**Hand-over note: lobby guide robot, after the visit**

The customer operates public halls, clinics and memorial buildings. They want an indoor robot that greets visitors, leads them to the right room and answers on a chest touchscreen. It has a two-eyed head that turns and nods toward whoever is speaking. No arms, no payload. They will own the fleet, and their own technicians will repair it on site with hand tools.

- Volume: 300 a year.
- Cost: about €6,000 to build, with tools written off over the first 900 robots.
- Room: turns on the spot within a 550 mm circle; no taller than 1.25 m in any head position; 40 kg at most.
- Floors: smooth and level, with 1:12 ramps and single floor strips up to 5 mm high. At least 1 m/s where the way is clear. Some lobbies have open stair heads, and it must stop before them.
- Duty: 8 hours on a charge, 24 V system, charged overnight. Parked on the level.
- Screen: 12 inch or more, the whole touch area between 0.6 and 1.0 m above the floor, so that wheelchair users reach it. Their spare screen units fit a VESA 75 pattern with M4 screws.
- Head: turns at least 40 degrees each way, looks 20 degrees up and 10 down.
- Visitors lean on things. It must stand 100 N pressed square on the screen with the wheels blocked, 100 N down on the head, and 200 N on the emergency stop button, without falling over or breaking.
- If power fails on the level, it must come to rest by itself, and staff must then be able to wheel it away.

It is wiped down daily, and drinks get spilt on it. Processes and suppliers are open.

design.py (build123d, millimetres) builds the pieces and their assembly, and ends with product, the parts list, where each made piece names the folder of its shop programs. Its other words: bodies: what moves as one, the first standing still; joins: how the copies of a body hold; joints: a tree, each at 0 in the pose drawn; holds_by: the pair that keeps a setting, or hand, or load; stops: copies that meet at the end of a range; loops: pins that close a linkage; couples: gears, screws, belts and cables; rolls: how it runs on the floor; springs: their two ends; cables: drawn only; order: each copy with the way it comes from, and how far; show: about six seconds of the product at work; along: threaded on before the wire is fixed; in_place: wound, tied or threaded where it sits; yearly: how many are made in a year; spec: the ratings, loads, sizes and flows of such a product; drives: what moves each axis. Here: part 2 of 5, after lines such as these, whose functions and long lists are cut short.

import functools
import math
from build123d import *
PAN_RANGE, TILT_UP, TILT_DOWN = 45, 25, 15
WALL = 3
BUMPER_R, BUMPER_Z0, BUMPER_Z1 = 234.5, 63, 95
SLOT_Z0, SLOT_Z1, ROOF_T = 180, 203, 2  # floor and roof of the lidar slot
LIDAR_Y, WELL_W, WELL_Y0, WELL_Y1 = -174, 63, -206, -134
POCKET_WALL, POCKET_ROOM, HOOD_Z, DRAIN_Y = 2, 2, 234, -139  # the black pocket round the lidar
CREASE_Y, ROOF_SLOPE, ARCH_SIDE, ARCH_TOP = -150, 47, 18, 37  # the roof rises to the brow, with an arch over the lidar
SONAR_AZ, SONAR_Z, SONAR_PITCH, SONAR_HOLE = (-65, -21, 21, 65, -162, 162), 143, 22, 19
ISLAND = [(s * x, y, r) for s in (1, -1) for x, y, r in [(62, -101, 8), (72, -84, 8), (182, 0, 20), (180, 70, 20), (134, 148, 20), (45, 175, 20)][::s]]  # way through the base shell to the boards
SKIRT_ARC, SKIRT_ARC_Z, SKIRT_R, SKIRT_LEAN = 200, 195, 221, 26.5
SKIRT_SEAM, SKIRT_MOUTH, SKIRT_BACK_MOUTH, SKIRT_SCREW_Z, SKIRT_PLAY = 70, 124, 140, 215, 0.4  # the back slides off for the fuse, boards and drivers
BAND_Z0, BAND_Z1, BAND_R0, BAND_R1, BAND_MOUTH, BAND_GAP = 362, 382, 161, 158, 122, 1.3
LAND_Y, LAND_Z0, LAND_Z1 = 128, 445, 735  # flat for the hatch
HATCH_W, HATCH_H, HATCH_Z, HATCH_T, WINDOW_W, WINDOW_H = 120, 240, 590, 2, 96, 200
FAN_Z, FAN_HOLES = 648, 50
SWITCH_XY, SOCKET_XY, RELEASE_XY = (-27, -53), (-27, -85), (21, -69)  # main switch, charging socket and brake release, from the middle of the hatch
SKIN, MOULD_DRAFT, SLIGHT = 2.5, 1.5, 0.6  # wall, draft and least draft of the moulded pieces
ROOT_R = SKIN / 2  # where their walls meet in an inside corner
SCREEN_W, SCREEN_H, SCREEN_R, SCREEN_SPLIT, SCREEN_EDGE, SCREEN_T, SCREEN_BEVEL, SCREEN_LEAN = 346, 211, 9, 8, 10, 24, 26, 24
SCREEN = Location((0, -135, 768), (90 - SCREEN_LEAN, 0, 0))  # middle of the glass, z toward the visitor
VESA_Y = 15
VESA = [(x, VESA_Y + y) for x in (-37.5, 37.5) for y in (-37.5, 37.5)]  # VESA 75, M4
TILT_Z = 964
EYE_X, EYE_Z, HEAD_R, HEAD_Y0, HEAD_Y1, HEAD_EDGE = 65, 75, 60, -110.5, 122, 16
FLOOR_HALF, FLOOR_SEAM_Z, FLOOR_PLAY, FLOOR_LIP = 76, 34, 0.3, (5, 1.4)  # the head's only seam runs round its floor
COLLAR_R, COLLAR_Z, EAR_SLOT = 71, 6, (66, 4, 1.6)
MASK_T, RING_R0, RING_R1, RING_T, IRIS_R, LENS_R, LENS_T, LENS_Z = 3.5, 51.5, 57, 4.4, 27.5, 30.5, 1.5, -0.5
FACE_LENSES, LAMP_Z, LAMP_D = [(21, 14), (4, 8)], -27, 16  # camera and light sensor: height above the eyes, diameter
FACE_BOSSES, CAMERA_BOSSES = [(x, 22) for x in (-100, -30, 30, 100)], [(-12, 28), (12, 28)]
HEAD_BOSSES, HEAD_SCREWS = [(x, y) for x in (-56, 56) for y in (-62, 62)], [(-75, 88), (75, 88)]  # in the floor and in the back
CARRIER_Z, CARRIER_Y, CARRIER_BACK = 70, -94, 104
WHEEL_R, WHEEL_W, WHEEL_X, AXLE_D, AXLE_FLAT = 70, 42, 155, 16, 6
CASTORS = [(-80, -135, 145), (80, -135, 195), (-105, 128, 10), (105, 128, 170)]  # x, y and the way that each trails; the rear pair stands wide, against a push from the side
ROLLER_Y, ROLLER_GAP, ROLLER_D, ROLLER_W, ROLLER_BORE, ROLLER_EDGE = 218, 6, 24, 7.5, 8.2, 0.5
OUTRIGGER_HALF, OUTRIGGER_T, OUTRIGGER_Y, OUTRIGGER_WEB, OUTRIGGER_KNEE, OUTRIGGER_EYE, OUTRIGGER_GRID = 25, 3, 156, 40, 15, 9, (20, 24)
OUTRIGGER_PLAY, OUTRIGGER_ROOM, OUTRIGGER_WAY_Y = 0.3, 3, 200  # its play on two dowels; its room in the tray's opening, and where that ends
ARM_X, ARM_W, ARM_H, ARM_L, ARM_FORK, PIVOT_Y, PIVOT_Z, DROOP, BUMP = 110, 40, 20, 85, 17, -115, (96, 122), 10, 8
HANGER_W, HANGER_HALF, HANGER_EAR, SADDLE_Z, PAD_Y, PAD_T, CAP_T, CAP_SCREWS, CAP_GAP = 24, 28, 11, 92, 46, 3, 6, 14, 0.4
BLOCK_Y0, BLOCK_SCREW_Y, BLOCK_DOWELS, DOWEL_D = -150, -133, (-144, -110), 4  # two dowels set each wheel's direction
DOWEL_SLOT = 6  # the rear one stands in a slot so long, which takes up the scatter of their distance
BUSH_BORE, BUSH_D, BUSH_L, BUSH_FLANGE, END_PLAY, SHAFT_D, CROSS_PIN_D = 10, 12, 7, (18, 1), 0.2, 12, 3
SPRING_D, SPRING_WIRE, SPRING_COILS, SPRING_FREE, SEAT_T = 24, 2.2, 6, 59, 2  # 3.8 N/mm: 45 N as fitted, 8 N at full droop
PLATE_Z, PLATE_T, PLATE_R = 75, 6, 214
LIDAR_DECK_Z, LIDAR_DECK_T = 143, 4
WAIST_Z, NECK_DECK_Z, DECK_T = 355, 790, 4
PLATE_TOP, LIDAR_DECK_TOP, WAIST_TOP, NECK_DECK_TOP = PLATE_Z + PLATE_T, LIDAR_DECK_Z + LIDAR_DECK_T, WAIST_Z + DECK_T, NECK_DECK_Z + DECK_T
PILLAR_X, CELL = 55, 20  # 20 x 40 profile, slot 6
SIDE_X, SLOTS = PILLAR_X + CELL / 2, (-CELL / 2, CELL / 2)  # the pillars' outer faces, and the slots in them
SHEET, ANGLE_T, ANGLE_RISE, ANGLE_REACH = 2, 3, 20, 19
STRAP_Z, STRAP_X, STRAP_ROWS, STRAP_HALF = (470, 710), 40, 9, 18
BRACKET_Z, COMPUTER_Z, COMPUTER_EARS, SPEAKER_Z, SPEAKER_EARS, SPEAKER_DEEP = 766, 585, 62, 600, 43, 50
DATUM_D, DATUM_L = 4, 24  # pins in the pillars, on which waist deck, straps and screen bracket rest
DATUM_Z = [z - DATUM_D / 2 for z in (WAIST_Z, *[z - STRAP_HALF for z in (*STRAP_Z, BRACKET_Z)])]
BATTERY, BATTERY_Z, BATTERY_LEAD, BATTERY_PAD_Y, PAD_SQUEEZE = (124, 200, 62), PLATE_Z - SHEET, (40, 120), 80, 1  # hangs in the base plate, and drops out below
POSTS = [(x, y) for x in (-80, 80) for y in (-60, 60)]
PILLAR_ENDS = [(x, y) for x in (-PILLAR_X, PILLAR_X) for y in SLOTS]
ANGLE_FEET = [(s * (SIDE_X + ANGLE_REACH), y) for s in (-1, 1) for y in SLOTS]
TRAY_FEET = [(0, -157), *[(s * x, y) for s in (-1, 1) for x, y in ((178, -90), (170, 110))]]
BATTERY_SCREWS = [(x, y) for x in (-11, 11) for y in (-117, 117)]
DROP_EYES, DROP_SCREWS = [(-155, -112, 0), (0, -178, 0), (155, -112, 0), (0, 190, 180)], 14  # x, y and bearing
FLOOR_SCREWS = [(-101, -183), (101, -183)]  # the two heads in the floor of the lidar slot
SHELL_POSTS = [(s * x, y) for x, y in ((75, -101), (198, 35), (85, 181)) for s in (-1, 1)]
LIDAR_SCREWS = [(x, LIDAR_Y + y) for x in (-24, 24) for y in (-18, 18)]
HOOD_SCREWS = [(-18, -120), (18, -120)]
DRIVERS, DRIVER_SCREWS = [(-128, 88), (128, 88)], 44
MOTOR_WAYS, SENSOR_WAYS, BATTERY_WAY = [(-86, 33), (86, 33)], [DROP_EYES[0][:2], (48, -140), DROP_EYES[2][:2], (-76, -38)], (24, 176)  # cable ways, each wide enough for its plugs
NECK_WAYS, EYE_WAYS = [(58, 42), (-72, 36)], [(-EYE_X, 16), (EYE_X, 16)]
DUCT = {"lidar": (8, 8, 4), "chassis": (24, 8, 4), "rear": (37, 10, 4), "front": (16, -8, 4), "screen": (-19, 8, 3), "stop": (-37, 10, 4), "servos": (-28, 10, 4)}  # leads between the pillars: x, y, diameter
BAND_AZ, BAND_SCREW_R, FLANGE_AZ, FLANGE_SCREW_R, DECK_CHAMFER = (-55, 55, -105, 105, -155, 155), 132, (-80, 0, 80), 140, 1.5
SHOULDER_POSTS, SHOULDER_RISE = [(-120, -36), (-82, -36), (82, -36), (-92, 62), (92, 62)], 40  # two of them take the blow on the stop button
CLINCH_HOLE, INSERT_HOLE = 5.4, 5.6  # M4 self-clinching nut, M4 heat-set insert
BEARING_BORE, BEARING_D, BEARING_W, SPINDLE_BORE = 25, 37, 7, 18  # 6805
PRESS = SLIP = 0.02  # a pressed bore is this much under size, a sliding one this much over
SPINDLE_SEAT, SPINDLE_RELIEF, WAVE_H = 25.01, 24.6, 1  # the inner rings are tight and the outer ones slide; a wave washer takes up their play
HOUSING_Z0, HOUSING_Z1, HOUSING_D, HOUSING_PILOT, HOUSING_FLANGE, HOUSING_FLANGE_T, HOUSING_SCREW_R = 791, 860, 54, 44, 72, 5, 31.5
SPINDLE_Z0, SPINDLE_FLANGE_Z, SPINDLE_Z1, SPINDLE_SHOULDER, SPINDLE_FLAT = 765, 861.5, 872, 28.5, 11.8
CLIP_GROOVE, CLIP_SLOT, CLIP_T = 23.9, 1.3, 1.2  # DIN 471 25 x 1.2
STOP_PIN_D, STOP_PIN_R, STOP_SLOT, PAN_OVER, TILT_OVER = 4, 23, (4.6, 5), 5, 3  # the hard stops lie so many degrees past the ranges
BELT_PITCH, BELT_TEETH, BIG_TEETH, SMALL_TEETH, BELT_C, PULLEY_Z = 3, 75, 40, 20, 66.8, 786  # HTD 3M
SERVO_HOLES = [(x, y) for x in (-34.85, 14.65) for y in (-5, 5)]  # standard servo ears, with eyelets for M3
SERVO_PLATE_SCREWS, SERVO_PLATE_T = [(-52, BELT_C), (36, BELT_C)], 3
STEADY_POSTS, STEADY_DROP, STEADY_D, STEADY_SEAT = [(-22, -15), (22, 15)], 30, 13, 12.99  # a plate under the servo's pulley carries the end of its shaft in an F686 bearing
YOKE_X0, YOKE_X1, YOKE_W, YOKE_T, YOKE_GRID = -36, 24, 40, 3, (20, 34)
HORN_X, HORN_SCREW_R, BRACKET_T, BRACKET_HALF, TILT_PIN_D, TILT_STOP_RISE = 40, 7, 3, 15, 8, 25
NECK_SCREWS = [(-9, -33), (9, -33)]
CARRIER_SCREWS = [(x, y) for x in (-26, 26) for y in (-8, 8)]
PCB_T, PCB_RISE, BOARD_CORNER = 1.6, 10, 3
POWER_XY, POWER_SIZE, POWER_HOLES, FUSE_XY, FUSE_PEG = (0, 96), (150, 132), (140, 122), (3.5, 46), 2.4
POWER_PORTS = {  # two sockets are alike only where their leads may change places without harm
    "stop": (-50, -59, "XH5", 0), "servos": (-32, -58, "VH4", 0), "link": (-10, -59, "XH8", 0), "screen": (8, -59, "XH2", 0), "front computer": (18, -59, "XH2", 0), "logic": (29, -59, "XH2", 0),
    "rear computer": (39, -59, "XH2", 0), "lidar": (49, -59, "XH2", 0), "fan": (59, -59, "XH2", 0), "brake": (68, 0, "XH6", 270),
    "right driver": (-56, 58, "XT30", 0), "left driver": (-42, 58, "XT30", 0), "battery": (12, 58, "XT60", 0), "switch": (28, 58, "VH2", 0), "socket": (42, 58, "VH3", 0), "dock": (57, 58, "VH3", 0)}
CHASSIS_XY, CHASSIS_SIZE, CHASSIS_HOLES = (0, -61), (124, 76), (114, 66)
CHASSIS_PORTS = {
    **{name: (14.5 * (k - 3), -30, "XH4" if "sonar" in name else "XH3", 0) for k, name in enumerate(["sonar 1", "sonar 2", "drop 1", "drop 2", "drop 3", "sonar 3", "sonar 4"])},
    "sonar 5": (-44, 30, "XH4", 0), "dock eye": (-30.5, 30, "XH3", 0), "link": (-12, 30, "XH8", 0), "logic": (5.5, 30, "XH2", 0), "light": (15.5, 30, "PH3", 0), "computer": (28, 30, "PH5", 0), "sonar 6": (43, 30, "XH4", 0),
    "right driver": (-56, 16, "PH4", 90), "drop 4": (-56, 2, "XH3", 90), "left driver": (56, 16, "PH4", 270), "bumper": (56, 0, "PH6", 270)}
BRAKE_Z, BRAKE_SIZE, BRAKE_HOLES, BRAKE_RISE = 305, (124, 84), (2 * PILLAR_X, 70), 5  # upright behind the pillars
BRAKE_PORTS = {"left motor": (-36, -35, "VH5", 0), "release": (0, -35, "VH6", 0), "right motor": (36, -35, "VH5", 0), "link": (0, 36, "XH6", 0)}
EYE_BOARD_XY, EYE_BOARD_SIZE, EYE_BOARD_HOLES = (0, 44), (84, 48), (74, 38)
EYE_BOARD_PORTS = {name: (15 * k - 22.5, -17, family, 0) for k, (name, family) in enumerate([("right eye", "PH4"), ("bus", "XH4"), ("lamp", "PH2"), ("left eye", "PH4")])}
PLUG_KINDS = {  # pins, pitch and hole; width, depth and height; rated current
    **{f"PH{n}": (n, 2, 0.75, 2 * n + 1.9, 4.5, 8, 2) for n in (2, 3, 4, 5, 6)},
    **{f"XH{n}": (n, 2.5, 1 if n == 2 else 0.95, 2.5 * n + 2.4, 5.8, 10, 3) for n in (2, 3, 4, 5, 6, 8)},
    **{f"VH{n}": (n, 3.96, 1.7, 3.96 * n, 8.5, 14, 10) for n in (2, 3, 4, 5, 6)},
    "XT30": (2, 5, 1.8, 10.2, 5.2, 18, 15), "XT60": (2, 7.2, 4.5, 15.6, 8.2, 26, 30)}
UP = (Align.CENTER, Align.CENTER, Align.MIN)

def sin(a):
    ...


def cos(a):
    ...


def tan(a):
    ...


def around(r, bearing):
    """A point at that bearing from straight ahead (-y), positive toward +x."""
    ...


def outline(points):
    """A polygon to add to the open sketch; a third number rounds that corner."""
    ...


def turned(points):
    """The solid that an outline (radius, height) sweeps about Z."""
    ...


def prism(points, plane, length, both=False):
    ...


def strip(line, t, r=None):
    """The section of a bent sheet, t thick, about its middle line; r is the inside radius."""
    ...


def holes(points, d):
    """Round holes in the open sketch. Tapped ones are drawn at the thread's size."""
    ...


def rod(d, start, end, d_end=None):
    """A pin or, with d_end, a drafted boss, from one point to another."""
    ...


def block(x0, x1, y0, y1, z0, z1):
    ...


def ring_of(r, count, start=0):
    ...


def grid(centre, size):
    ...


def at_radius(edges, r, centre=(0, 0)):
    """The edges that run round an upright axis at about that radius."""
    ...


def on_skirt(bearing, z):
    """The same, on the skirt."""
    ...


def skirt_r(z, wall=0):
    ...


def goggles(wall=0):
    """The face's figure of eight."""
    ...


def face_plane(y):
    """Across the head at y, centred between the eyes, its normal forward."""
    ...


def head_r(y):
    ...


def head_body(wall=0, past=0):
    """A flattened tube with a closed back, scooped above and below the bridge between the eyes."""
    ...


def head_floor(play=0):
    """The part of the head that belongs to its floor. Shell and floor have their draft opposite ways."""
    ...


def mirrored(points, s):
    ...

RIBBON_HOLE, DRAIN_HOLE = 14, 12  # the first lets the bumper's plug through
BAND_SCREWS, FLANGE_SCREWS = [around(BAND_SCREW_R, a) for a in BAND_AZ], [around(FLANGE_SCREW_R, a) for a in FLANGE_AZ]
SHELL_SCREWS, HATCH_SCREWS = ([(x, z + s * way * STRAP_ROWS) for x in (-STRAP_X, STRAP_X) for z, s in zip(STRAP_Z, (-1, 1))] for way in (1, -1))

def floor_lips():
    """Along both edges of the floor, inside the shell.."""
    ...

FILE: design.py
def make_head_bottom():
    """The head's floor, with the collar round the neck."""
    floor, foot = EYE_Z - head_r(0), 14.6
    with BuildPart() as bottom:
        add(head_body())
        add(head_body(SKIN, 1), mode=Mode.SUBTRACT)
        add(head_floor(FLOOR_PLAY), mode=Mode.INTERSECT)
        inside = bottom.faces().sort_by_distance((0, 0, floor + SKIN))[0]
        fillet([e for e in inside.edges() if HEAD_Y0 + 1 < e.center().Y < -COLLAR_R], SKIN)  # at the foot of the scoop
        add(floor_lips())
        add([rod(13, (*p, CARRIER_Z), (*p, floor - 2), foot) & head_body(SKIN / 2) for p in HEAD_BOSSES])
        add([rod(8.4, (*p, CARRIER_Z - SKIN), (*p, floor - 2), 9.9) + rod(4.5, (*p, floor), (*p, CARRIER_Z)) for p in HEAD_BOSSES], mode=Mode.SUBTRACT)
        add(rod(2 * COLLAR_R - 0.3, (0, 0, COLLAR_Z), (0, 0, floor + 1.4), 2 * COLLAR_R + 0.2))
        add(rod(2 * (COLLAR_R - SKIN), (0, 0, COLLAR_Z), (0, 0, floor + 6), 2 * (COLLAR_R - SKIN) + 0.7), mode=Mode.SUBTRACT)
        for r, blend in ((COLLAR_R, ROOT_R), (COLLAR_R - SKIN, ROOT_R + SKIN)):
            fillet(at_radius(bottom.edges(), r).filter_by_position(Axis.Z, COLLAR_Z + 1, EYE_Z), blend)
        fillet([e for p in HEAD_BOSSES for e in at_radius(bottom.edges(), foot / 2, p)], ROOT_R)
    return bottom.part


MASK = Location(face_plane(HEAD_Y0))  # the mask's back, z forward
RING_Z, SEAT_PLAY = MASK_T - 0.6, 0.2


def make_face_mask():
    seat, foot = LENS_Z - 1.5, HEAD_Y0 - CARRIER_Y
    with BuildPart() as mask:
        with BuildSketch():
            add(goggles())
        extrude(amount=MASK_T)
        fillet(mask.faces().sort_by(Axis.Z)[-1].edges(), 1.5)
        with BuildSketch():  # lip inside the shells
            add(goggles(SKIN + 0.8))
            add(goggles(SKIN + 2.4), mode=Mode.SUBTRACT)
        extrude(amount=-2.5)
        for s in (-1, 1):
            with Locations((s * EYE_X, 0)):
                add(turned([(0, 0), (RING_R0 - 4, 0), (LENS_R + 2, seat), (0, seat)]))
                add(turned([(0, seat), (IRIS_R, seat), (IRIS_R, LENS_Z), (LENS_R + SEAT_PLAY, LENS_Z), (LENS_R + SEAT_PLAY, LENS_Z + LENS_T), (RING_R0 - 3, MASK_T), (0, MASK_T)]), mode=Mode.SUBTRACT)  # dished eye
                add(turned([(RING_R0 - SEAT_PLAY, RING_Z), (RING_R1 + SEAT_PLAY, RING_Z), (RING_R1 + SEAT_PLAY, MASK_T + 1), (RING_R0 - SEAT_PLAY, MASK_T + 1)]), mode=Mode.SUBTRACT)
        add([rod(6, (*p, foot), (*p, 0.5), 6.5) for p in FACE_BOSSES] + [rod(5, (*p, -5), (*p, 0.5), 5.2) for p in CAMERA_BOSSES])
        add([rod(2.4, (*p, foot), (*p, 1), 2.05) for p in FACE_BOSSES] + [rod(1.7, (*p, -5), (*p, 1)) for p in CAMERA_BOSSES], mode=Mode.SUBTRACT)
        add([rod(d, (0, z, -1), (0, z, MASK_T), d + 0.15) for z, d in [*FACE_LENSES, (LAMP_Z, LAMP_D)]], mode=Mode.SUBTRACT)
    return mask.part


def make_eye_ring():
    with BuildPart() as ring:
        add(turned([(RING_R0, 0), (RING_R1, 0), (RING_R1, RING_T, 2.2), (RING_R0, RING_T, 2.2)]))
    return ring.part


def make_eye_window():
    with BuildPart() as window:
        Cylinder(LENS_R, LENS_T, align=UP)
    return window.part


# ================================================================ flat plates
BLOCK_SCREWS, DOWELS = [(s * ARM_X, BLOCK_SCREW_Y) for s in (-1, 1)], [(s * ARM_X, y) for s in (-1, 1) for y in BLOCK_DOWELS]
FRONT_DOWELS, REAR_DOWELS = DOWELS[::2], DOWELS[1::2]
DROP_HOLES = [(x + s * DROP_SCREWS, y) for x, y, _ in DROP_EYES for s in (-1, 1)]
DRIVER_HOLES = [(x, y + s * DRIVER_SCREWS) for x, y in DRIVERS for s in (-1, 1)]
OUTRIGGER_SCREWS, OUTRIGGER_DOWELS = grid((0, OUTRIGGER_Y), OUTRIGGER_GRID), [(0, OUTRIGGER_Y + s * OUTRIGGER_GRID[1] / 2) for s in (-1, 1)]
BOARD_FEET = grid(POWER_XY, POWER_HOLES) + grid(CHASSIS_XY, CHASSIS_HOLES)


def base_plate_blank():
    with BuildPart(mode=Mode.PRIVATE) as plate:
        with BuildSketch():
            Circle(PLATE_R)
            for s in (-1, 1):  # for a wheel, its arms and its lead
                add(outline(mirrored([(76, 36, 5), (76, -44, 5), (88.5, -44, 4), (88.5, -92, 2), (131.5, -92, 2), (131.5, -76, 4), (181, -76, 6), (181, 76, 6), (129, 76, 6), (129, 36, 5)], s)), mode=Mode.SUBTRACT)
            RectangleRounded(BATTERY[0] + 11, BATTERY[1] + 14, 4, mode=Mode.SUBTRACT)
            holes([c[:2] for c in CASTORS], 10.5)
            holes(LIDAR_SCREWS, 7)  # for the key
            holes([p[:2] for p in DROP_EYES], 18)  # for their leads' grommets
            holes([(0, DRAIN_Y)], DRAIN_HOLE)
            holes(POSTS + BLOCK_SCREWS, 6.6)
            holes(TRAY_FEET + BATTERY_SCREWS + OUTRIGGER_SCREWS, 4)
            holes(DROP_HOLES, 3)
        extrude(amount=PLATE_T)
    return plate.part


def make_base_plate():
    """Each pivot block stands in a round hole and in a slot that points at it. The outrigger's dowels are pressed in."""
    with BuildPart() as plate:
        add(base_plate_blank())
        with BuildSketch():
            with Locations(FRONT_DOWELS):
                Circle((DOWEL_D + SLIP) / 2)
            with Locations(REAR_DOWELS):
                SlotOverall(DOWEL_SLOT, DOWEL_D + SLIP, rotation=90)
            with Locations(OUTRIGGER_DOWELS):
                Circle((DOWEL_D - PRESS) / 2)
        extrude(amount=PLATE_T, mode=Mode.SUBTRACT)
    return plate.part


def make_lidar_deck():
    with BuildPart() as deck:
        with BuildSketch():
            Circle(PLATE_R + 1)
            holes([around(PLATE_R + 3, a) for a in SONAR_AZ], 32)  # the sonars pass here
            with Locations((-WHEEL_X, 0), (WHEEL_X, 0)):
                RectangleRounded(WHEEL_W + 6, 78, 6, mode=Mode.SUBTRACT)  # the tyres rise into these
            holes(MOTOR_WAYS + SENSOR_WAYS, 18)
            holes([BATTERY_WAY], 25)
            holes([(0, DRAIN_Y)], 8)
            holes([(s * ARM_X, 0) for s in (-1, 1)], 8.2)
            holes(POSTS + BLOCK_SCREWS, 6.6)
            holes(PILLAR_ENDS, 5.5)
            holes(SHELL_POSTS, 4.5)
            holes(LIDAR_SCREWS, 3.4)
            holes(ANGLE_FEET + FLOOR_SCREWS + DRIVER_HOLES, 4)
            holes(BOARD_FEET, 3)
        extrude(amount=LIDAR_DECK_T)
    return deck.part


def make_waist_deck():
    with BuildPart() as deck:
        with BuildSketch():
            Circle(BAND_R0 - WALL)
            RectangleRounded(2 * SIDE_X + 1, 2 * CELL + 3, 1, mode=Mode.SUBTRACT)  # pillars, and the harness between them
            with Locations((0, -78), (0, 78)):
                RectangleRounded(130, 70, 20, mode=Mode.SUBTRACT)
            holes(ANGLE_FEET + BAND_SCREWS + FLANGE_SCREWS, 4)
        extrude(amount=DECK_T)
        chamfer(deck.faces().sort_by(Axis.Z)[-1].outer_wire().edges(), DECK_CHAMFER)  # leads the back skirt's flange in
    return deck.part


BLOCK_T = 6


def make_harness_block():
    """Foam that grips the leads between the pillars; each is pushed in through its slit."""
    with BuildPart() as foam:
        with BuildSketch():
            RectangleRounded(2 * PILLAR_X - CELL - 2, 60, 2)
            for x, y, d in DUCT.values():
                holes([(x, y)], d)
                with Locations((x, y + math.copysign(15, y))):
                    Rectangle(1, 30, mode=Mode.SUBTRACT)
        extrude(amount=BLOCK_T)
    return foam.part


HOUSING_SCREWS = ring_of(HOUSING_SCREW_R, 4, 45)


def make_neck_deck():
    with BuildPart() as deck:
        with BuildSketch():
            add(outline([(-128, -44, 8), (90, -44, 8), (104, 40, 8), (104, 72, 8), (60, 100, 8), (-60, 100, 8), (-104, 72, 8), (-104, 40, 8), (-128, -20, 8)]))
            with Locations((-6, BELT_C)):
                RectangleRounded(68, 46, 4, mode=Mode.SUBTRACT)  # pan servo
            holes([(0, 0)], HOUSING_PILOT + 0.3)
            holes(NECK_WAYS, 18)
            holes(PILLAR_ENDS, 5.5)
            holes(SHOULDER_POSTS, 4.5)
            holes(HOUSING_SCREWS + SERVO_PLATE_SCREWS, 4)
        extrude(amount=DECK_T)
    return deck.part


def make_servo_plate():
    """Slides in its slots to tension the belt."""
    with BuildPart() as plate:
        with BuildSketch():
            with Locations((-8, 0)):
                RectangleRounded(104, 44, 5)
            with Locations((-10, 0)):
                RectangleRounded(41.4, 21, 0.5, mode=Mode.SUBTRACT)
            with Locations([(x, 0) for x, _ in SERVO_PLATE_SCREWS]):
                SlotCenterToCenter(6, 4.5, rotation=90, mode=Mode.SUBTRACT)
            holes(SERVO_HOLES, 3)
            holes(STEADY_POSTS, 4)
        extrude(amount=SERVO_PLATE_T)
    return plate.part


def make_steady_plate():
    """Takes the belt's pull off the servo's own bearing. It finds its place on the shaft before its screws are tightened."""
    x, y = STEADY_POSTS[1]
    with BuildPart() as plate:
        with BuildSketch():
            SlotCenterPoint((0, 0), (x, y), 22)
            holes([(0, 0)], STEADY_SEAT)  # N7
            holes(STEADY_POSTS, 4.5)
        extrude(amount=SERVO_PLATE_T)
    return plate.part


def make_axle_cap():
    """Bears on the flat of the axle and stays clear of the hanger, so that its screws clamp."""
    with BuildPart() as cap:
        with BuildSketch():
            RectangleRounded(HANGER_W, 2 * CAP_SCREWS + 20, 3)
            holes([(0, -CAP_SCREWS), (0, CAP_SCREWS)], 6.6)
        extrude(amount=CAP_T)
    return cap.part


HATCH = Location((0, LAND_Y, HATCH_Z), (90, 180, 0))  # z out of the back, y up, x toward the robot's right
FAN_SCREWS = grid((0, FAN_Z - HATCH_Z), (FAN_HOLES, FAN_HOLES))

def make_hatch():
    with BuildPart() as hatch:
        with BuildSketch():
            RectangleRounded(HATCH_W, HATCH_H, 10)
            for k, length in enumerate((30, 44, 52, 54, 52, 44, 30)):  # the fan blows out here
                with Locations((0, FAN_Z - HATCH_Z + 7 * (k - 3))):
                    SlotOverall(length, 4, mode=Mode.SUBTRACT)
            with Locations((0, -14)), GridLocations(0, 8, 1, 6):  # and draws in here
                SlotOverall(76, 4, mode=Mode.SUBTRACT)
            holes([SWITCH_XY], ROCKER_HOLE)
            holes([SOCKET_XY], 16.2)  # GX16
            holes([RELEASE_XY], CAM_HOLE)
            holes(grid(RELEASE_XY, CAM_GRID), 4.5)  # cam switch, 48 mm plate
            holes([(x, z - HATCH_Z) for x, z in HATCH_SCREWS], 4.5)
            holes(FAN_SCREWS, 3.4)
        extrude(amount=HATCH_T)
    return hatch.part


# ================================================================ bent sheet
SLOPE = Plane((0, CREASE_Y, SLOT_Z1), (-1, 0, 0), (0, sin(ROOF_SLOPE), cos(ROOF_SLOPE)))  # the roof's sloping underside: y up the slope, z into the skirt


def roof_edge(x):
    """How far up the slope the roof reaches at x, just clear of the skirt."""
    s = 0
    for _ in range(30):
        s = (math.sqrt((skirt_r(SLOT_Z1 + s * sin(ROOF_SLOPE), WALL) - 1.2) ** 2 - x**2) + CREASE_Y) / cos(ROOF_SLOPE) * 0.5 + s * 0.5
    return s


def make_slot_roof():
    half, rim, wing, t = WELL_W / 2, SKIRT_R - WALL - 1.5, 150, ROOF_T
    top = (CREASE_Y - 100 * cos(ROOF_SLOPE), SLOT_Z1 + 100 * sin(ROOF_SLOPE))
    with BuildPart() as roof:
        add(prism(strip([(top[0] + t / 2 * sin(ROOF_SLOPE), top[1] + t / 2 * cos(ROOF_SLOPE)), (CREASE_Y + t / 2 * tan(ROOF_SLOPE / 2), SLOT_Z1 + t / 2), (CREASE_Y + 6, SLOT_Z1 + t / 2)], t), Plane.YZ, wing, True))
        with BuildSketch(SLOPE.offset(-1)):  # trimmed to the skirt, with the arch
            with Locations((0, 54)):
                Rectangle(2 * wing + 10, 100)
            with BuildSketch(mode=Mode.SUBTRACT):
                with BuildLine():
                    rim_points = [(x, roof_edge(x)) for x in (-wing, -120, -80, 0, 80, 120, wing)]
                    for k in (0, 2, 4):
                        ThreePointArc(*rim_points[k : k + 3])
                    Polyline(rim_points[-1], (wing, 0), (-wing, 0), rim_points[0])
                make_face()
            with BuildLine():
                ThreePointArc((-half, ARCH_SIDE), (0, ARCH_TOP), (half, ARCH_SIDE))
                Polyline((half, ARCH_SIDE), (half, 3), (-half, 3), (-half, ARCH_SIDE))
            make_face()
        extrude(amount=t + 2, mode=Mode.SUBTRACT)
        with BuildSketch(Plane.XY.offset(SLOT_Z1)):
            Circle(rim)
            add(outline([(-rim, CREASE_Y + 5), (rim, CREASE_Y + 5), (rim, 55), (-rim, 55)]), mode=Mode.INTERSECT)
            add(outline(ISLAND), mode=Mode.SUBTRACT)
            holes(SHELL_POSTS[:4], 4.5)
            holes(HOOD_SCREWS, 3.4)
        extrude(amount=t)
        add(block(-half, half, CREASE_Y - 5, WELL_Y1, SLOT_Z1 - 1, SLOT_Z1 + 10), mode=Mode.SUBTRACT)
    return roof.part


def make_battery_tray():
    x, half = BATTERY[0] / 2 + SHEET + SHEET / 2, BATTERY[1] / 2
    with BuildPart() as tray:
        add(prism(strip([(-x, 24), (-x, SHEET / 2), (x, SHEET / 2), (x, 24)], SHEET), Plane.XZ, half, True))
        with BuildSketch():
            RectangleRounded(44, 2 * half + 52, 4)
            holes(BATTERY_SCREWS, 4.5)
        extrude(amount=SHEET)
    return tray.part


BATTERY_PAD = (36, 20, 3)
STRAP_RISE = BATTERY[2] + BATTERY_PAD[2] - PAD_SQUEEZE


def make_battery_strap():
    y, low, high = BATTERY[1] / 2 + SHEET + SHEET / 2, SHEET / 2, STRAP_RISE + SHEET / 2
    with BuildPart() as strap:
        add(prism(strip([(-y - 23, low), (-y, low), (-y, high), (y, high), (y, low), (y + 23, low)], SHEET), Plane.YZ, 20, True))
        add([rod(4.5, (*p, 0), (*p, SHEET)) for p in BATTERY_SCREWS], mode=Mode.SUBTRACT)
    return strap.part


ROLLER_AXLE = (ROLLER_Y, ROLLER_GAP + ROLLER_D / 2)  # y, z


def make_outrigger():
    """A channel under the base plate. Its legs reach down through the tray and back, on both sides of the drop sensor, and carry the anti-tip rollers.."""
    t, eye, (y, z) = OUTRIGGER_T, OUTRIGGER_EYE, ROLLER_AXLE
    x, web, knee = OUTRIGGER_HALF - t / 2, PLATE_Z - t / 2, PLATE_Z - OUTRIGGER_KNEE
    front, back = OUTRIGGER_Y - OUTRIGGER_WEB / 2, OUTRIGGER_Y + OUTRIGGER_WEB / 2
    leg = [(front, PLATE_Z), (front, knee, 5), (y - eye, z - eye, 8), (y + eye, z - eye, 8), (y + eye, z + eye, 8), (back, knee, 5), (back, PLATE_Z)]
    with BuildPart() as outrigger:
        add(prism(strip([(-x, 0), (-x, web), (x, web), (x, 0)], t), Plane.XZ, -BUMPER_R))
        add(prism(leg, Plane.YZ, OUTRIGGER_HALF, True), mode=Mode.INTERSECT)
        add([rod(d, (*p, PLATE_Z - t), (*p, PLATE_Z)) for points, d in ((OUTRIGGER_SCREWS, 4.5), (OUTRIGGER_DOWELS, DOWEL_D + OUTRIGGER_PLAY)) for p in points], mode=Mode.SUBTRACT)
        add(rod(4.2, (-OUTRIGGER_HALF, y, z), (OUTRIGGER_HALF, y, z)), mode=Mode.SUBTRACT)
    return outrigger.part


def make_pillar_angle():
    t = ANGLE_T
    with BuildPart() as angle:
        add(prism(strip([(t / 2, ANGLE_RISE + 10), (t / 2, t / 2), (ANGLE_REACH + 10, t / 2)], t), Plane.XZ, CELL - 1, True))
        add([rod(5.5, (0, y, ANGLE_RISE), (t, y, ANGLE_RISE)) for y in SLOTS] + [rod(4.5, (ANGLE_REACH, y, 0), (ANGLE_REACH, y, t)) for y in SLOTS], mode=Mode.SUBTRACT)
    return angle.part


def make_skirt_angle():
    """Stands on a shell post, and leans with the skirt."""
    t, post_r = SHEET, math.hypot(*SHELL_POSTS[4])
    leg = Plane(on_skirt(0, SKIRT_SCREW_Z)).offset(-WALL - SKIRT_PLAY - t / 2)
    foot = SLOT_Z1 + t / 2
    top, knee = (leg.origin + leg.y_dir * up for up in (8, (foot - leg.origin.Z) / leg.y_dir.Z))
    with BuildPart() as angle:
        add(prism(strip([(top.Y, top.Z), (knee.Y, foot), (7 - post_r, foot)], t), Plane.YZ, 8, True))
        add([rod(4.5, (0, -post_r, SLOT_Z1), (0, -post_r, SLOT_Z1 + t)), leg.location * rod(CLINCH_HOLE, (0, 0, -t), (0, 0, t))], mode=Mode.SUBTRACT)
    return angle.part


def make_rear_strap():
    x, y = SIDE_X + SHEET / 2, LAND_Y - WALL - SHEET / 2
    with BuildPart() as strap:
        add(prism(strip([(-x, -DATUM_D), (-x, y), (x, y), (x, -DATUM_D)], SHEET), Plane.XY, STRAP_HALF, True))
        add([rod(5.5, (-80, SLOTS[1], z), (80, SLOTS[1], z)) for z in (-STRAP_ROWS, STRAP_ROWS)], mode=Mode.SUBTRACT)
        add([rod(CLINCH_HOLE, (u, y - 2, z), (u, y + 2, z)) for u, z in grid((0, 0), (2 * STRAP_X, 2 * STRAP_ROWS))], mode=Mode.SUBTRACT)
    return strap.part


def make_screen_bracket():
    """Built in the screen's own axes: the web lies behind the torso's flat, the cheeks reach back to the pillars."""
    x, web, y0, y1 = SIDE_X + SHEET / 2, -SCREEN_T - WALL - SHEET / 2, VESA_Y - 47, VESA_Y + 47
    local = lambda y, z: tuple((SCREEN.inverse() * Pos(0, y, z)).position)[1:]
    top, low = BRACKET_Z + STRAP_HALF, BRACKET_Z - STRAP_HALF
    cheek = [(y0, 0), (y1, 0), (y1, web - 14, 5), (*local(-50, top), 10), (*local(CELL - 1, top), 5), (*local(CELL - 1, low), 5), (*local(SLOTS[0], low), 10), (y0, web - 14, 5)]
    with BuildPart() as bracket:
        add(prism(strip([(-x, -200), (-x, web), (x, web), (x, -200)], SHEET), Plane.XZ, 150, True))
        add(prism(cheek, Plane.YZ, 100, True), mode=Mode.INTERSECT)
        add([rod(5.5, (-80, *local(y, BRACKET_Z)), (80, *local(y, BRACKET_Z))) for y in SLOTS], mode=Mode.SUBTRACT)
        add([rod(d, (*p, web - 2), (*p, web + 2)) for p, d in [*[(p, 4.5) for p in VESA], ((0, VESA_Y), 20)]], mode=Mode.SUBTRACT)
    return bracket.part


YOKE_SCREWS = grid((0, 0), YOKE_GRID)
TILT_SERVO = Location(Plane((YOKE_X1, 0, TILT_Z), (0, 0, 1), (1, 0, 0)))


def cheek(x, top):
    """One side of the yoke: a foot on half of the spindle's flange, and a leg with its outer face at x."""
    t, s, low = YOKE_T, math.copysign(1, x), SPINDLE_Z1
    with BuildPart(mode=Mode.PRIVATE) as side:
        add(prism(strip([(x - s * t / 2, top), (x - s * t / 2, low + t / 2), (s * 10, low + t / 2)], t), Plane.XZ, YOKE_W / 2, True))
        add(prism([(s * 0.5, -39), (s * 15, -39, 4), (s * 17, -YOKE_W / 2), (s * 17, YOKE_W / 2), (s * 15, 39, 4), (s * 0.5, 39)], Plane.XY.offset(low + t / 2), t / 2, True))
        add([rod(d, (*p, low), (*p, low + t)) for points, d in (([(0, 0)], SPINDLE_BORE + 2), (YOKE_SCREWS, 4.5), (NECK_SCREWS + [(u, -v) for u, v in NECK_SCREWS], 3)) for p in points], mode=Mode.SUBTRACT)
    return side.part


def make_servo_cheek():
    with BuildPart() as side:
        add(cheek(YOKE_X1, TILT_Z + 21))
        with BuildSketch(Plane(TILT_SERVO)):
            with Locations((-10.1, 0)):
                RectangleRounded(41.4, 21, 0.5)
            with Locations(SERVO_HOLES):
                Circle(1.5)
        extrude(amount=-YOKE_T, mode=Mode.SUBTRACT)
    return side.part


def tilt_stop(side, angle):
    """Where a pin meets the front (-1) or rear (1) edge of the head bracket at that tilt: y, z."""
    y = side * (BRACKET_HALF + TILT_PIN_D / 2)
    return y * cos(angle) - TILT_STOP_RISE * sin(angle), TILT_Z + y * sin(angle) + TILT_STOP_RISE * cos(angle)


TILT_PINS = [(0, TILT_Z), tilt_stop(-1, TILT_DOWN + TILT_OVER), tilt_stop(1, -TILT_UP - TILT_OVER)]  # the bearing's pin and the two stops


def make_bearing_cheek():
    ears = [(YOKE_W / 2, TILT_Z - 14, 0), (36, TILT_Z + 8, 8), (36, TILT_Z + 26, 8)]
    with BuildPart() as side:
        add(cheek(YOKE_X0, TILT_Z))
        add(prism([(s * y, z, r) for s in (1, -1) for y, z, r in ears[::s]], Plane.YZ.offset(YOKE_X0), YOKE_T))
        add([rod(4.2, (YOKE_X0, *p), (YOKE_X0 + YOKE_T, *p)) for p in TILT_PINS], mode=Mode.SUBTRACT)
    return side.part


HORN_SCREWS, TILT_SEAT = ring_of(HORN_SCREW_R, 4, 45), 16 - PRESS / 2


def make_head_bracket():
    t, x, top, half = BRACKET_T, HORN_X + BRACKET_T / 2, CARRIER_Z - BRACKET_T / 2, BRACKET_HALF
    with BuildPart() as bracket:
        add(prism(strip([(-x, -half), (-x, top), (x, top), (x, -half)], t), Plane.XZ, half, True))
        add(prism([(-half, -half, 12), (half, -half, 12), (half, 80), (-half, 80)], Plane.YZ, 60, True), mode=Mode.INTERSECT)
        add([rod(TILT_SEAT, (-50, 0, 0), (0, 0, 0)), rod(16, (0, 0, 60), (0, 0, 80))], mode=Mode.SUBTRACT)  # 688 bearing, K7; cable way
        add([rod(3.4, (0, *p), (50, *p)) for p in HORN_SCREWS] + [rod(CLINCH_HOLE, (*p, 60), (*p, 80)) for p in CARRIER_SCREWS], mode=Mode.SUBTRACT)
    return bracket.part


def make_head_carrier():
    t, low = SHEET, CARRIER_Z
    with BuildPart() as carrier:
        add(prism(strip([(CARRIER_Y + t / 2, EYE_Z + 30), (CARRIER_Y + t / 2, low + t / 2), (CARRIER_Y + 20, low + t / 2)], t), Plane.YZ, 106, True))
        add(prism(strip([(CARRIER_BACK - t / 2, EYE_Z + 23), (CARRIER_BACK - t / 2, low + t / 2), (CARRIER_BACK - 20, low + t / 2)], t), Plane.YZ, 88, True))
        with BuildSketch(Plane.XY.offset(low)):
            add(outline([(-106, CARRIER_Y + 12), (106, CARRIER_Y + 12), (106, CARRIER_BACK - 12, 8), (-106, CARRIER_BACK - 12, 8)]))
            with Locations((-68, -3), (68, -3)):
                RectangleRounded(40, 84, 12, mode=Mode.SUBTRACT)
            holes([(0, 0)], 24)
            holes(CARRIER_SCREWS, 4.5)
            holes(HEAD_BOSSES, CLINCH_HOLE)
            holes(grid(EYE_BOARD_XY, EYE_BOARD_HOLES), 3.4)
        extrude(amount=t)
        add(prism([(-20, CARRIER_Y - 1), (20, CARRIER_Y - 1), (20, -60, 6), (-20, -60, 6)], Plane.XY.offset(low - 1), 50), mode=Mode.SUBTRACT)  # room for the camera and the lamp's lead
        add([rod(d, (x, CARRIER_Y, EYE_Z + z), (x, CARRIER_Y + t, EYE_Z + z)) for (x, z), d in [*[(p, 3.2) for p in FACE_BOSSES], *[(p, 20) for p in EYE_WAYS]]], mode=Mode.SUBTRACT)
        add([rod(CLINCH_HOLE, (x, CARRIER_BACK - t, z), (x, CARRIER_BACK, z)) for x, z in HEAD_SCREWS], mode=Mode.SUBTRACT)
        add(prism([(-40, EYE_Z + 30), (40, EYE_Z + 30), (40, EYE_Z + 15, 4), (-40, EYE_Z + 15, 4)], Plane.XZ.offset(-CARRIER_BACK), t), mode=Mode.SUBTRACT)  # way for the driver to the face's inner screws
    return carrier.part


# ================================================================ sawn, milled and turned pieces
PILLAR_L, PILLAR_TAP = NECK_DECK_Z - LIDAR_DECK_TOP, 12
T_SLOT = [(3.1, 0), (3.1, 1.8), (5.5, 1.8), (5.5, 3.4), (2.4, 6.5)]  # half a slot: across, deep


def pillar_section():
    """The profile's outline and its hollow, as polygons."""
    slot, h = [(-u, d) for u, d in T_SLOT] + T_SLOT[::-1], CELL / 2
    half = [(-h + 1, -CELL), *[(u, d - CELL) for u, d in slot], (h - 1, -CELL), (h, 1 - CELL), *[(h - d, y + u) for y in SLOTS for u, d in slot], (h, CELL - 1)]
    return half + [(-x, -y) for x, y in half], [(8.2, -2.7), (8.2, 2.7), (5.5, 2.7), (2.2, 6), (-2.2, 6), (-5.5, 2.7), (-8.2, 2.7), (-8.2, -2.7), (-5.5, -2.7), (-2.2, -6), (2.2, -6), (5.5, -2.7)]


def make_pillar():
    outside, hollow = pillar_section()
    with BuildPart() as pillar:
        with BuildSketch():
            add(outline(outside))
            add(outline(hollow), mode=Mode.SUBTRACT)
            holes([(0, y) for y in SLOTS], 4.2)
        extrude(amount=PILLAR_L)
        add([rod(5, (0, y, z), (0, y, z + PILLAR_TAP)) for y in SLOTS for z in (0, PILLAR_L - PILLAR_TAP)], mode=Mode.SUBTRACT)
        add([rod(DATUM_D, (-CELL, 0, z - LIDAR_DECK_TOP), (CELL, 0, z - LIDAR_DECK_TOP)) for z in DATUM_Z], mode=Mode.SUBTRACT)
    return pillar.part


HANGER_Y, FORK_GAP = PIVOT_Y + ARM_L, HANGER_W + 2 * (BUSH_FLANGE[1] + END_PLAY)
CROSS_PIN_X = (ARM_W + FORK_GAP) / 4  # the middle of an arm's cheek
HANGER_BOTTOM, HANGER_TOP, HANGER_TAP, SEAT_PEG, PEG_HOLE = CAP_GAP - AXLE_FLAT, SADDLE_Z - WHEEL_R, 14, 8, 4  # from the axle
HANGER_BORES = [(HANGER_Y, z - WHEEL_R) for z in PIVOT_Z]
HANGER_TAIL, TAIL_T = PLATE_TOP + PAD_T + DROOP - WHEEL_R, 9
BLOCK_TAP, DOWEL_HOLE = 12, 7


def arm_plan():
    """A fork at each end, about the front pivot."""
    w, gap, front, back = ARM_W / 2, FORK_GAP / 2, -ARM_H / 2, ARM_L + ARM_H / 2
    half = [(gap, ARM_FORK, 5.5), (gap, front, 1), (w, front, 2), (w, back, 2), (gap, back, 1), (gap, ARM_L - ARM_FORK, 5.5)]
    return outline(half + mirrored(half, -1))


def make_swing_arm():
    """All four are alike. A spring pin through the inner cheek locks each pivot, which turns in the bushes of block or hanger."""
    with BuildPart() as arm:
        with BuildSketch():
            add(arm_plan())
            holes([(CROSS_PIN_X, 0), (CROSS_PIN_X, ARM_L)], CROSS_PIN_D)
        extrude(amount=ARM_H / 2, both=True)
        add([rod(BUSH_BORE, (-ARM_W, y, 0), (ARM_W, y, 0)) for y in (0, ARM_L)], mode=Mode.SUBTRACT)
    return arm.part


def hanger_side():
    """From the side, about the axle, with the notch that takes it. The ear's top meets one pad and the tail the other."""
    ear, tail = LIDAR_DECK_Z - PAD_T - BUMP - WHEEL_R, HANGER_TAIL
    half, front, back, end = HANGER_HALF, HANGER_Y - HANGER_EAR, HANGER_Y + HANGER_EAR, PAD_Y + 8
    with BuildSketch(mode=Mode.PRIVATE) as side:
        add(outline([(half, HANGER_BOTTOM, 2), (half, tail, 7.5), (end, tail, 1), (end, tail + TAIL_T, 3), (half - 4, tail + TAIL_T, 6), (half - 11, HANGER_TOP, 7.5), (back, HANGER_TOP, 5.5), (back, ear, 6), (front, ear, 6),
                     (front, HANGER_TOP - 10, 8), (-half, HANGER_BOTTOM, 2)]))
        with Locations((0, -10)):
            SlotCenterToCenter(20, AXLE_D + 0.05, rotation=90, mode=Mode.SUBTRACT)
    return side.sketch


def make_wheel_hanger():
    with BuildPart() as hanger:
        with BuildSketch(Plane.YZ):
            add(hanger_side())
            holes(HANGER_BORES, BUSH_D)  # H7
        extrude(amount=HANGER_W / 2, both=True)
        add([rod(d, (0, s * CAP_SCREWS, HANGER_BOTTOM), (0, s * CAP_SCREWS, HANGER_BOTTOM + deep)) for s in (-1, 1) for d, deep in ((6, HANGER_TAP), (5, HANGER_TAP + 2))], mode=Mode.SUBTRACT)
        add(turned([(0, HANGER_TOP), (SEAT_PEG / 2 + 0.1, HANGER_TOP), (SEAT_PEG / 2 + 0.1, HANGER_TOP - PEG_HOLE), (0, HANGER_TOP - PEG_HOLE - 0.3 * (SEAT_PEG + 0.2))]), mode=Mode.SUBTRACT)
    return hanger.part


def block_side():
    return outline([(BLOCK_Y0, PLATE_TOP, 1), (PIVOT_Y + HANGER_EAR, PLATE_TOP, 1), (PIVOT_Y + HANGER_EAR, LIDAR_DECK_Z, 1), (BLOCK_Y0, LIDAR_DECK_Z, 1)])


def make_pivot_block():
    """Stands between base plate and lidar deck, screwed to both."""
    r = (DOWEL_D - PRESS) / 2
    with BuildPart() as pivot:
        with BuildSketch(Plane.YZ):
            add(block_side())
            holes([(PIVOT_Y, z) for z in PIVOT_Z], BUSH_D)  # H7
        extrude(amount=HANGER_W / 2, both=True)
        add([rod(d, (0, BLOCK_SCREW_Y, z), (0, BLOCK_SCREW_Y, z + s * deep)) for z, s in ((PLATE_TOP, 1), (LIDAR_DECK_Z, -1)) for d, deep in ((6, BLOCK_TAP), (5, BLOCK_TAP + 2))], mode=Mode.SUBTRACT)
        add([Pos(0, y, PLATE_TOP) * turned([(0, 0), (r, 0), (r, DOWEL_HOLE), (0, DOWEL_HOLE + r / tan(59))]) for y in BLOCK_DOWELS], mode=Mode.SUBTRACT)
    return pivot.part


def post(d, length, thread, deep):
    """A spacer with a thread in each end."""
    with BuildPart() as part:
        Cylinder(d / 2, length, align=UP)
        chamfer(part.edges().filter_by(GeomType.CIRCLE), 0.5)
        core = thread - PITCH[thread]
        for z, s in ((0, 1), (length, -1)):
            add([rod(thread, (0, 0, z), (0, 0, z + s * deep)), rod(core, (0, 0, z), (0, 0, z + s * (deep + 3)))], mode=Mode.SUBTRACT)
    return part.part


PITCH = {3: 0.5, 4: 0.7, 5: 0.8, 6: 1, 6.35: 0.7, 10: 1.5, 16: 1}
DECK_POST, SHELL_POST = (14, LIDAR_DECK_Z - PLATE_TOP, 6, 12), (10, SLOT_Z1 - WALL - LIDAR_DECK_TOP, 4, 10)


def make_deck_post():
    return post(*DECK_POST)


def make_shell_post():
    return post(*SHELL_POST)


PIN_D, PIN_HEAD, PIN_LEAD, PIN_HOLE = BUSH_BORE - 0.04, 2.5, 0.6, ARM_W / 2 - CROSS_PIN_X  # the cross hole lies so far from the shoulder
PIN_X = ARM_X - ARM_W / 2  # the shoulder bears on the arm's inner face


def make_pivot_pin():
    with BuildPart() as pin:
        add(turned([(0, -PIN_HEAD), (SHAFT_D / 2, -PIN_HEAD), (SHAFT_D / 2, 0), (PIN_D / 2, 0), (PIN_D / 2, ARM_W - PIN_LEAD), (PIN_D / 2 - PIN_LEAD, ARM_W), (0, ARM_W)]))
        add(rod(CROSS_PIN_D, (0, -SHAFT_D, PIN_HOLE), (0, SHAFT_D, PIN_HOLE)), mode=Mode.SUBTRACT)
    return pin.part


SEAT_SIDE = [(0, -3), (SEAT_PEG / 2 - 0.4, -3), (SEAT_PEG / 2, -2.6), (SEAT_PEG / 2, 0), (SPRING_D / 2 + 0.5, 0), (SPRING_D / 2 + 0.5, SEAT_T), (SPRING_D / 2 - SPRING_WIRE - 0.3, SEAT_T),
             (SPRING_D / 2 - SPRING_WIRE - 0.3, SEAT_T + 7), (SPRING_D / 2 - SPRING_WIRE - 1.3, SEAT_T + 8), (0, SEAT_T + 8)]
SPRING_L = LIDAR_DECK_Z - SADDLE_Z - 2 * SEAT_T


def make_spring_seat():
    with BuildPart() as seat:
        add(turned(SEAT_SIDE))
    return seat.part


def make_wheel_spring():
    with BuildPart() as spring:
        Cylinder(SPRING_D / 2, SPRING_L, align=UP)
        Cylinder(SPRING_D / 2 - SPRING_WIRE, SPRING_L, align=UP, mode=Mode.SUBTRACT)
    return spring.part


CONTACT_D, CONTACT_T, CONTACT_L = 22, 3, 20


def make_dock_contact():
    """A brass button on an M6 stud, with a thread relief under its head. One nut holds it in the shell; the terminal is clamped between that nut and a second, so no plastic lies in the joint."""
    r = CONTACT_D / 2
    with BuildPart() as contact:
        add(turned([(0, CONTACT_T), (r - 1, CONTACT_T), (r, CONTACT_T - 1), (r, 0), (2.3, 0), (2.3, -2), (3, -2), (3, 0.7 - CONTACT_L), (2.3, -CONTACT_L), (0, -CONTACT_L)]))
    return contact.part


HOUSING_BORE = 34
STOP_ANGLE = PAN_RANGE + PAN_OVER - math.degrees((STOP_SLOT[0] - STOP_PIN_D) / 2 / STOP_PIN_R)


def stop_slot():
    return SlotArc(Edge.make_circle(STOP_PIN_R, start_angle=-90 - STOP_ANGLE, end_angle=STOP_ANGLE - 90), STOP_SLOT[0])


def make_pan_housing():
    z0, z1, seat, flange, r = HOUSING_Z0, HOUSING_Z1, (BEARING_D + SLIP) / 2, NECK_DECK_TOP, HOUSING_D / 2
    with BuildPart() as housing:
        add(turned([(seat + 0.5, z0), (HOUSING_PILOT / 2 - 0.5, z0), (HOUSING_PILOT / 2, z0 + 0.5), (HOUSING_PILOT / 2, flange), (HOUSING_FLANGE / 2, flange), (HOUSING_FLANGE / 2, flange + HOUSING_FLANGE_T),
                    (r, flange + HOUSING_FLANGE_T), (r, z1), (seat + 0.5, z1), (seat, z1 - 0.5), (seat, z1 - BEARING_W), (HOUSING_BORE / 2, z1 - BEARING_W), (HOUSING_BORE / 2, z0 + BEARING_W + WAVE_H), (seat, z0 + BEARING_W + WAVE_H), (seat, z0 + 0.5)]))
        with BuildSketch(Plane.XY.offset(z1)):
            add(stop_slot())
        extrude(amount=-STOP_SLOT[1], mode=Mode.SUBTRACT)
        add([rod(4.5, (*p, flange), (*p, flange + HOUSING_FLANGE_T)) for p in HOUSING_SCREWS], mode=Mode.SUBTRACT)
    return housing.part


SPINDLE_SIDE = [  # diameter and height, from the pulley's seat to the flange
    (BEARING_BORE - SLIP - 1.4, SPINDLE_Z0), (BEARING_BORE - SLIP, SPINDLE_Z0 + 0.7), (BEARING_BORE - SLIP, HOUSING_Z0 - CLIP_SLOT), (SPINDLE_SEAT, HOUSING_Z0), (SPINDLE_SEAT, HOUSING_Z0 + BEARING_W),
    (SPINDLE_RELIEF, HOUSING_Z0 + BEARING_W + 1), (SPINDLE_RELIEF, HOUSING_Z1 - BEARING_W - 1), (SPINDLE_SEAT, HOUSING_Z1 - BEARING_W), (SPINDLE_SEAT, HOUSING_Z1),
    (SPINDLE_SHOULDER, HOUSING_Z1), (SPINDLE_SHOULDER, SPINDLE_FLANGE_Z), (HOUSING_D, SPINDLE_FLANGE_Z), (HOUSING_D, SPINDLE_Z1)]


def make_spindle():
    bore, z0, z1 = SPINDLE_BORE / 2, SPINDLE_Z0, SPINDLE_Z1
    with BuildPart() as spindle:
        add(turned([(bore, z0), *[(d / 2, z) for d, z in SPINDLE_SIDE], (bore, z1)]))
        add(tube(HOUSING_D, CLIP_GROOVE, HOUSING_Z0 - CLIP_SLOT, HOUSING_Z0), mode=Mode.SUBTRACT)
        add(block(SPINDLE_FLAT, 20, -10, 10, z0, PULLEY_Z), mode=Mode.SUBTRACT)  # for the pulley's set screw
        add([rod(d, (*p, SPINDLE_FLANGE_Z), (*p, z1)) for p, d in [*[(p, 4) for p in YOKE_SCREWS], ((0, -STOP_PIN_R), STOP_PIN_D - PRESS)]], mode=Mode.SUBTRACT)
    return spindle.part


TILT_BEARING_X = -HORN_X - BRACKET_T - 1.1  # outer face of the flanged 688
TILT_PIN_L = YOKE_X0 - TILT_BEARING_X
TILT_PIN_SIDE = [(2.25, -2), (5.2, -2), (5.2, 0), (TILT_PIN_D / 2, 0), (TILT_PIN_D / 2, TILT_PIN_L - 0.4), (TILT_PIN_D / 2 - 0.4, TILT_PIN_L), (2.25, TILT_PIN_L)]


def make_tilt_pin():
    """Three are in the neck, and two more are the axles of the anti-tip rollers."""
    with BuildPart() as pin:
        add(turned(TILT_PIN_SIDE))
    return pin.part


def make_anti_tip_roller():
    with BuildPart() as roller:
        Cylinder(ROLLER_D / 2, ROLLER_W)
        chamfer(roller.edges().filter_by(GeomType.CIRCLE), ROLLER_EDGE)
        Hole(ROLLER_BORE / 2)
    return roller.part


# ================================================================ circuit boards
def plug_pins(family, x=0, y=0, turn=0):
    count, pitch = PLUG_KINDS[family][:2]
    return [(x + u * cos(turn), y + u * sin(turn)) for u in (pitch * (k - (count - 1) / 2) for k in range(count))]


def board(size, screws, ports, pegs=(), screw_hole=3.2):
    with BuildPart() as part:
        with BuildSketch():
            RectangleRounded(*size, BOARD_CORNER)
            holes(grid((0, 0), screws), screw_hole)
            for xy, d in pegs:
                holes([xy], d)
            for x, y, family, turn in ports.values():
                holes(plug_pins(family, x, y, turn), PLUG_KINDS[family][2])
        extrude(amount=PCB_T)
    return part.part


def make_power_board():
    return board(POWER_SIZE, POWER_HOLES, POWER_PORTS, [(FUSE_XY, FUSE_PEG)])


def make_chassis_board():
    return board(CHASSIS_SIZE, CHASSIS_HOLES, CHASSIS_PORTS)

def make_brake_board():
    return board(BRAKE_SIZE, BRAKE_HOLES, BRAKE_PORTS, screw_hole=5.3)


def make_eye_board():
    return board(EYE_BOARD_SIZE, EYE_BOARD_HOLES, EYE_BOARD_PORTS)


# ================================================================ standard parts
HEADS = {"ISO4762": {3: (5.5, 3, 2.5), 4: (7, 4, 3), 5: (8.5, 5, 4), 6: (10, 6, 5)}, "ISO7380": {3: (5.7, 1.65, 2), 4: (7.6, 2.2, 2.5), 5: (9.5, 2.75, 3)},
         "ISO4026": {3: (3, 0, 1.5), 4: (4, 0, 2)}, "TAPPING": {2.2: (4.2, 1.8, 0), 2.9: (5.5, 2.4, 0)}}  # across, high, key


def hexagon(flats, z0, z1):
    return prism([around(flats / 2 / cos(30), 30 + 60 * k) for k in range(6)], Plane.XY.offset(z0), z1 - z0)


def tube(outer, inner, z0, z1):
    return turned([(inner / 2, z0), (outer / 2, z0), (outer / 2, z1), (inner / 2, z1)])


@functools.cache
def screw(name):
    kind, size = name.split()
    d, length = (float(v) for v in size.strip("M").split("x"))
    (across, high, key), r = HEADS[kind][d], d / 2
    shank = [(0, -length), (0.76 * r, -length), (r, 0.24 * r - length), (r, 0)] if key else [(0, -length), (0.2 * r, -length), (r, 0.8 * d - length), (r, 0)]
    head = {"ISO4762": [(across / 2, 0), (across / 2, 0.9 * high), (0.45 * across, high)], "ISO7380": [(across / 2, 0), (across / 2, 0.15 * high), (0.4 * across, 0.8 * high, 0.3 * across), (0.21 * across, high)],
            "ISO4026": [], "TAPPING": [(across / 2, 0), (across / 2, 0.55 * high), (0.33 * across, high)]}[kind]
    with BuildPart() as part:
        add(turned(shank + head + [(0, high)]))
        add(hexagon(key, high - 0.35 * d, high) if key else [Rot(0, 0, a) * block(-r, r, -0.3, 0.3, 0.3 * high, high) for a in (0, 90)], mode=Mode.SUBTRACT)
    return part.part


def nut(d, flats, high, collar=0):
    with BuildPart() as part:
        add(hexagon(flats, 0, high))
        if collar:
            add(tube(flats - 1, d, high, high + collar))
        add(rod(d, (0, 0, 0), (0, 0, high)), mode=Mode.SUBTRACT)
    return part.part


def lock_nut(d):
    return nut(d, *{3: (5.5, 2.4, 1.6), 4: (7, 3.2, 1.8), 10: (16, 8.4, 3)}[d])


def clinch_nut():
    return turned([(2, -0.9), (CLINCH_HOLE / 2, -0.9), (CLINCH_HOLE / 2, 0), (3.95, 0), (3.95, 2), (2, 2)])


def dowel(d, length):
    return turned([(0, 0), (d / 2 - 0.2, 0), (d / 2, 0.6), (d / 2, length - 0.6), (d / 2 - 0.2, length), (0, length)])


def spring_pin(d, length):
    """ISO 8752, as it sits in its hole; its top is on z = 0."""
    r, wall = d / 2, 0.2 * d
    with BuildPart() as pin:
        add(turned([(r - wall, 0), (r - wall / 2, 0), (r, -wall), (r, wall - length), (r - wall / 2, -length), (r - wall, -length)]))
        add(block(-0.06 * d, 0.06 * d, -d, 0, -length, 0), mode=Mode.SUBTRACT)
    return pin.part


def spring_washer():
    """DIN 127 M6, pressed flat."""
    with BuildPart() as washer:
        add(tube(11.8, 6.1, 0, 1.6))
        add(Location((4.5, 0, 0.8), (30, 0, 0)) * block(-3, 3, -0.2, 0.2, -3, 3), mode=Mode.SUBTRACT)
    return washer.part


def wave_washer():
    """Three waves, at its working height."""
    t = 0.3
    rims = [Edge.make_spline([(*around(d / 2, a), (WAVE_H - t) / 2 * (1 + cos(3 * a))) for a in range(0, 360, 10)], periodic=True) for d in (31, BEARING_D - 0.4)]
    with BuildPart() as washer:
        extrude(Face.make_surface_from_curves(*rims), amount=t, dir=(0, 0, 1))
    return washer.part


def bush():
    """Its flange seats on z = 0."""
    (flange, t), r, bore = BUSH_FLANGE, BUSH_D / 2, BUSH_BORE / 2
    return turned([(bore + 0.3, t), (flange / 2, t), (flange / 2, 0), (r, 0), (r, t + 0.8 - BUSH_L), (r - 0.5, t - BUSH_L), (bore, t - BUSH_L), (bore, t - 0.3)])


TERMINAL_HOLE = 6.4  # hole in the ring
TERMINAL_B = 12  # ring's outer diameter
TERMINAL_T = 0.8  # ring thickness
TERMINAL_F = 11  # from the stud's axis to the sleeve
TERMINAL_H = 10.5  # sleeve length
TERMINAL_BARREL = 4.0  # barrel's outer diameter; its bore is BARREL - 2 T
TERMINAL_BARRELL = 4.8  # barrel length
TERMINAL_SLEEVE = 4.9  # sleeve diameter before crimping


def make_terminal_terminal():
    with BuildPart() as terminal:
        with BuildSketch():
            Circle(TERMINAL_B / 2)
            with Locations((TERMINAL_F / 2 - 0.1, 0)):
                Rectangle(TERMINAL_F - 0.2, 0.85 * TERMINAL_BARREL)  # the neck, which runs into the barrel
            Circle(TERMINAL_HOLE / 2, mode=Mode.SUBTRACT)
        extrude(amount=TERMINAL_T)
        with BuildSketch(Plane.YZ.offset(TERMINAL_F - 0.8)):
            with Locations((0, TERMINAL_BARREL / 2)):
                Circle(TERMINAL_BARREL / 2)
                Circle(TERMINAL_BARREL / 2 - TERMINAL_T, mode=Mode.SUBTRACT)
        extrude(amount=TERMINAL_BARRELL)
    return terminal.part


def make_terminal_sleeve():
    with BuildPart() as sleeve:
        with BuildSketch(Plane.YZ.offset(TERMINAL_F)):
            with Locations((0, TERMINAL_BARREL / 2)):
                Circle(TERMINAL_SLEEVE / 2)
                Circle(TERMINAL_BARREL / 2 + 0.03, mode=Mode.SUBTRACT)
        extrude(amount=TERMINAL_H)
        fillet(sleeve.edges().filter_by(GeomType.CIRCLE).group_by(Axis.X)[-1].sort_by(SortBy.RADIUS)[-1], 0.2)
    return sleeve.part


STANDOFF = {3: (5.5, 6), 4: (7, 8)}  # across flats; length of the stud and depth of the thread


def standoff(d, length):
    flats, stud = STANDOFF[d]
    with BuildPart() as part:
        add([hexagon(flats, 0, length), rod(d, (0, 0, 0), (0, 0, -stud))])
        add(rod(d, (0, 0, length), (0, 0, length - stud)), mode=Mode.SUBTRACT)
    return part.part


def slot_nut():
    """Its origin is on the face of the profile. A sprung ball presses on the slot's floor and keeps it where it is put."""
    half = [(2.9, -0.8), (2.9, -1.8), (4.8, -1.8), (4.8, -3.6), (2.9, -5.5)]
    with BuildPart() as part:
        add(prism(half + [(-x, z) for x, z in half[::-1]], Plane.XZ.offset(-8), 13))
        with Locations((0, 5.5, 1.5 - T_SLOT[-1][1])):
            Sphere(1.5)
        add(rod(5, (0, 0, 0), (0, 0, -6)), mode=Mode.SUBTRACT)
    return part.part


def grommet(hole, panel):
    r = hole / 2
    return turned([(r - 2.2, -2), (r - 0.3, -2), (r + 0.8, -0.4), (r + 0.8, 0), (r, 0), (r, panel), (r + 2, panel), (r + 2, panel + 1.5, 0.7), (r - 2.2, panel + 1.5)])


def clip(groove, outside, t, gap, offset=0):
    """An E-clip or a circlip, open toward -y."""
    with BuildPart() as part:
        with BuildSketch():
            with Locations((0, offset)):
                Circle(outside / 2)
            Circle(groove / 2, mode=Mode.SUBTRACT)
            Rectangle(gap, outside, align=(Align.CENTER, Align.MAX), mode=Mode.SUBTRACT)
        extrude(amount=t)
    return part.part


def outer_ring(d, inner, wide, flange=None):
    """With its seals, which lie a little below its faces."""
    r, race = d / 2, d / 2 - (d - inner) / 5
    start = [(flange[0] / 2, 0), (flange[0] / 2, flange[1]), (r, flange[1])] if flange else [(r, 0)]
    return turned([(inner / 2, 0.3), (race, 0.3), (race, 0), *start, (r, wide), (race, wide), (race, wide - 0.3), (inner / 2, wide - 0.3)])
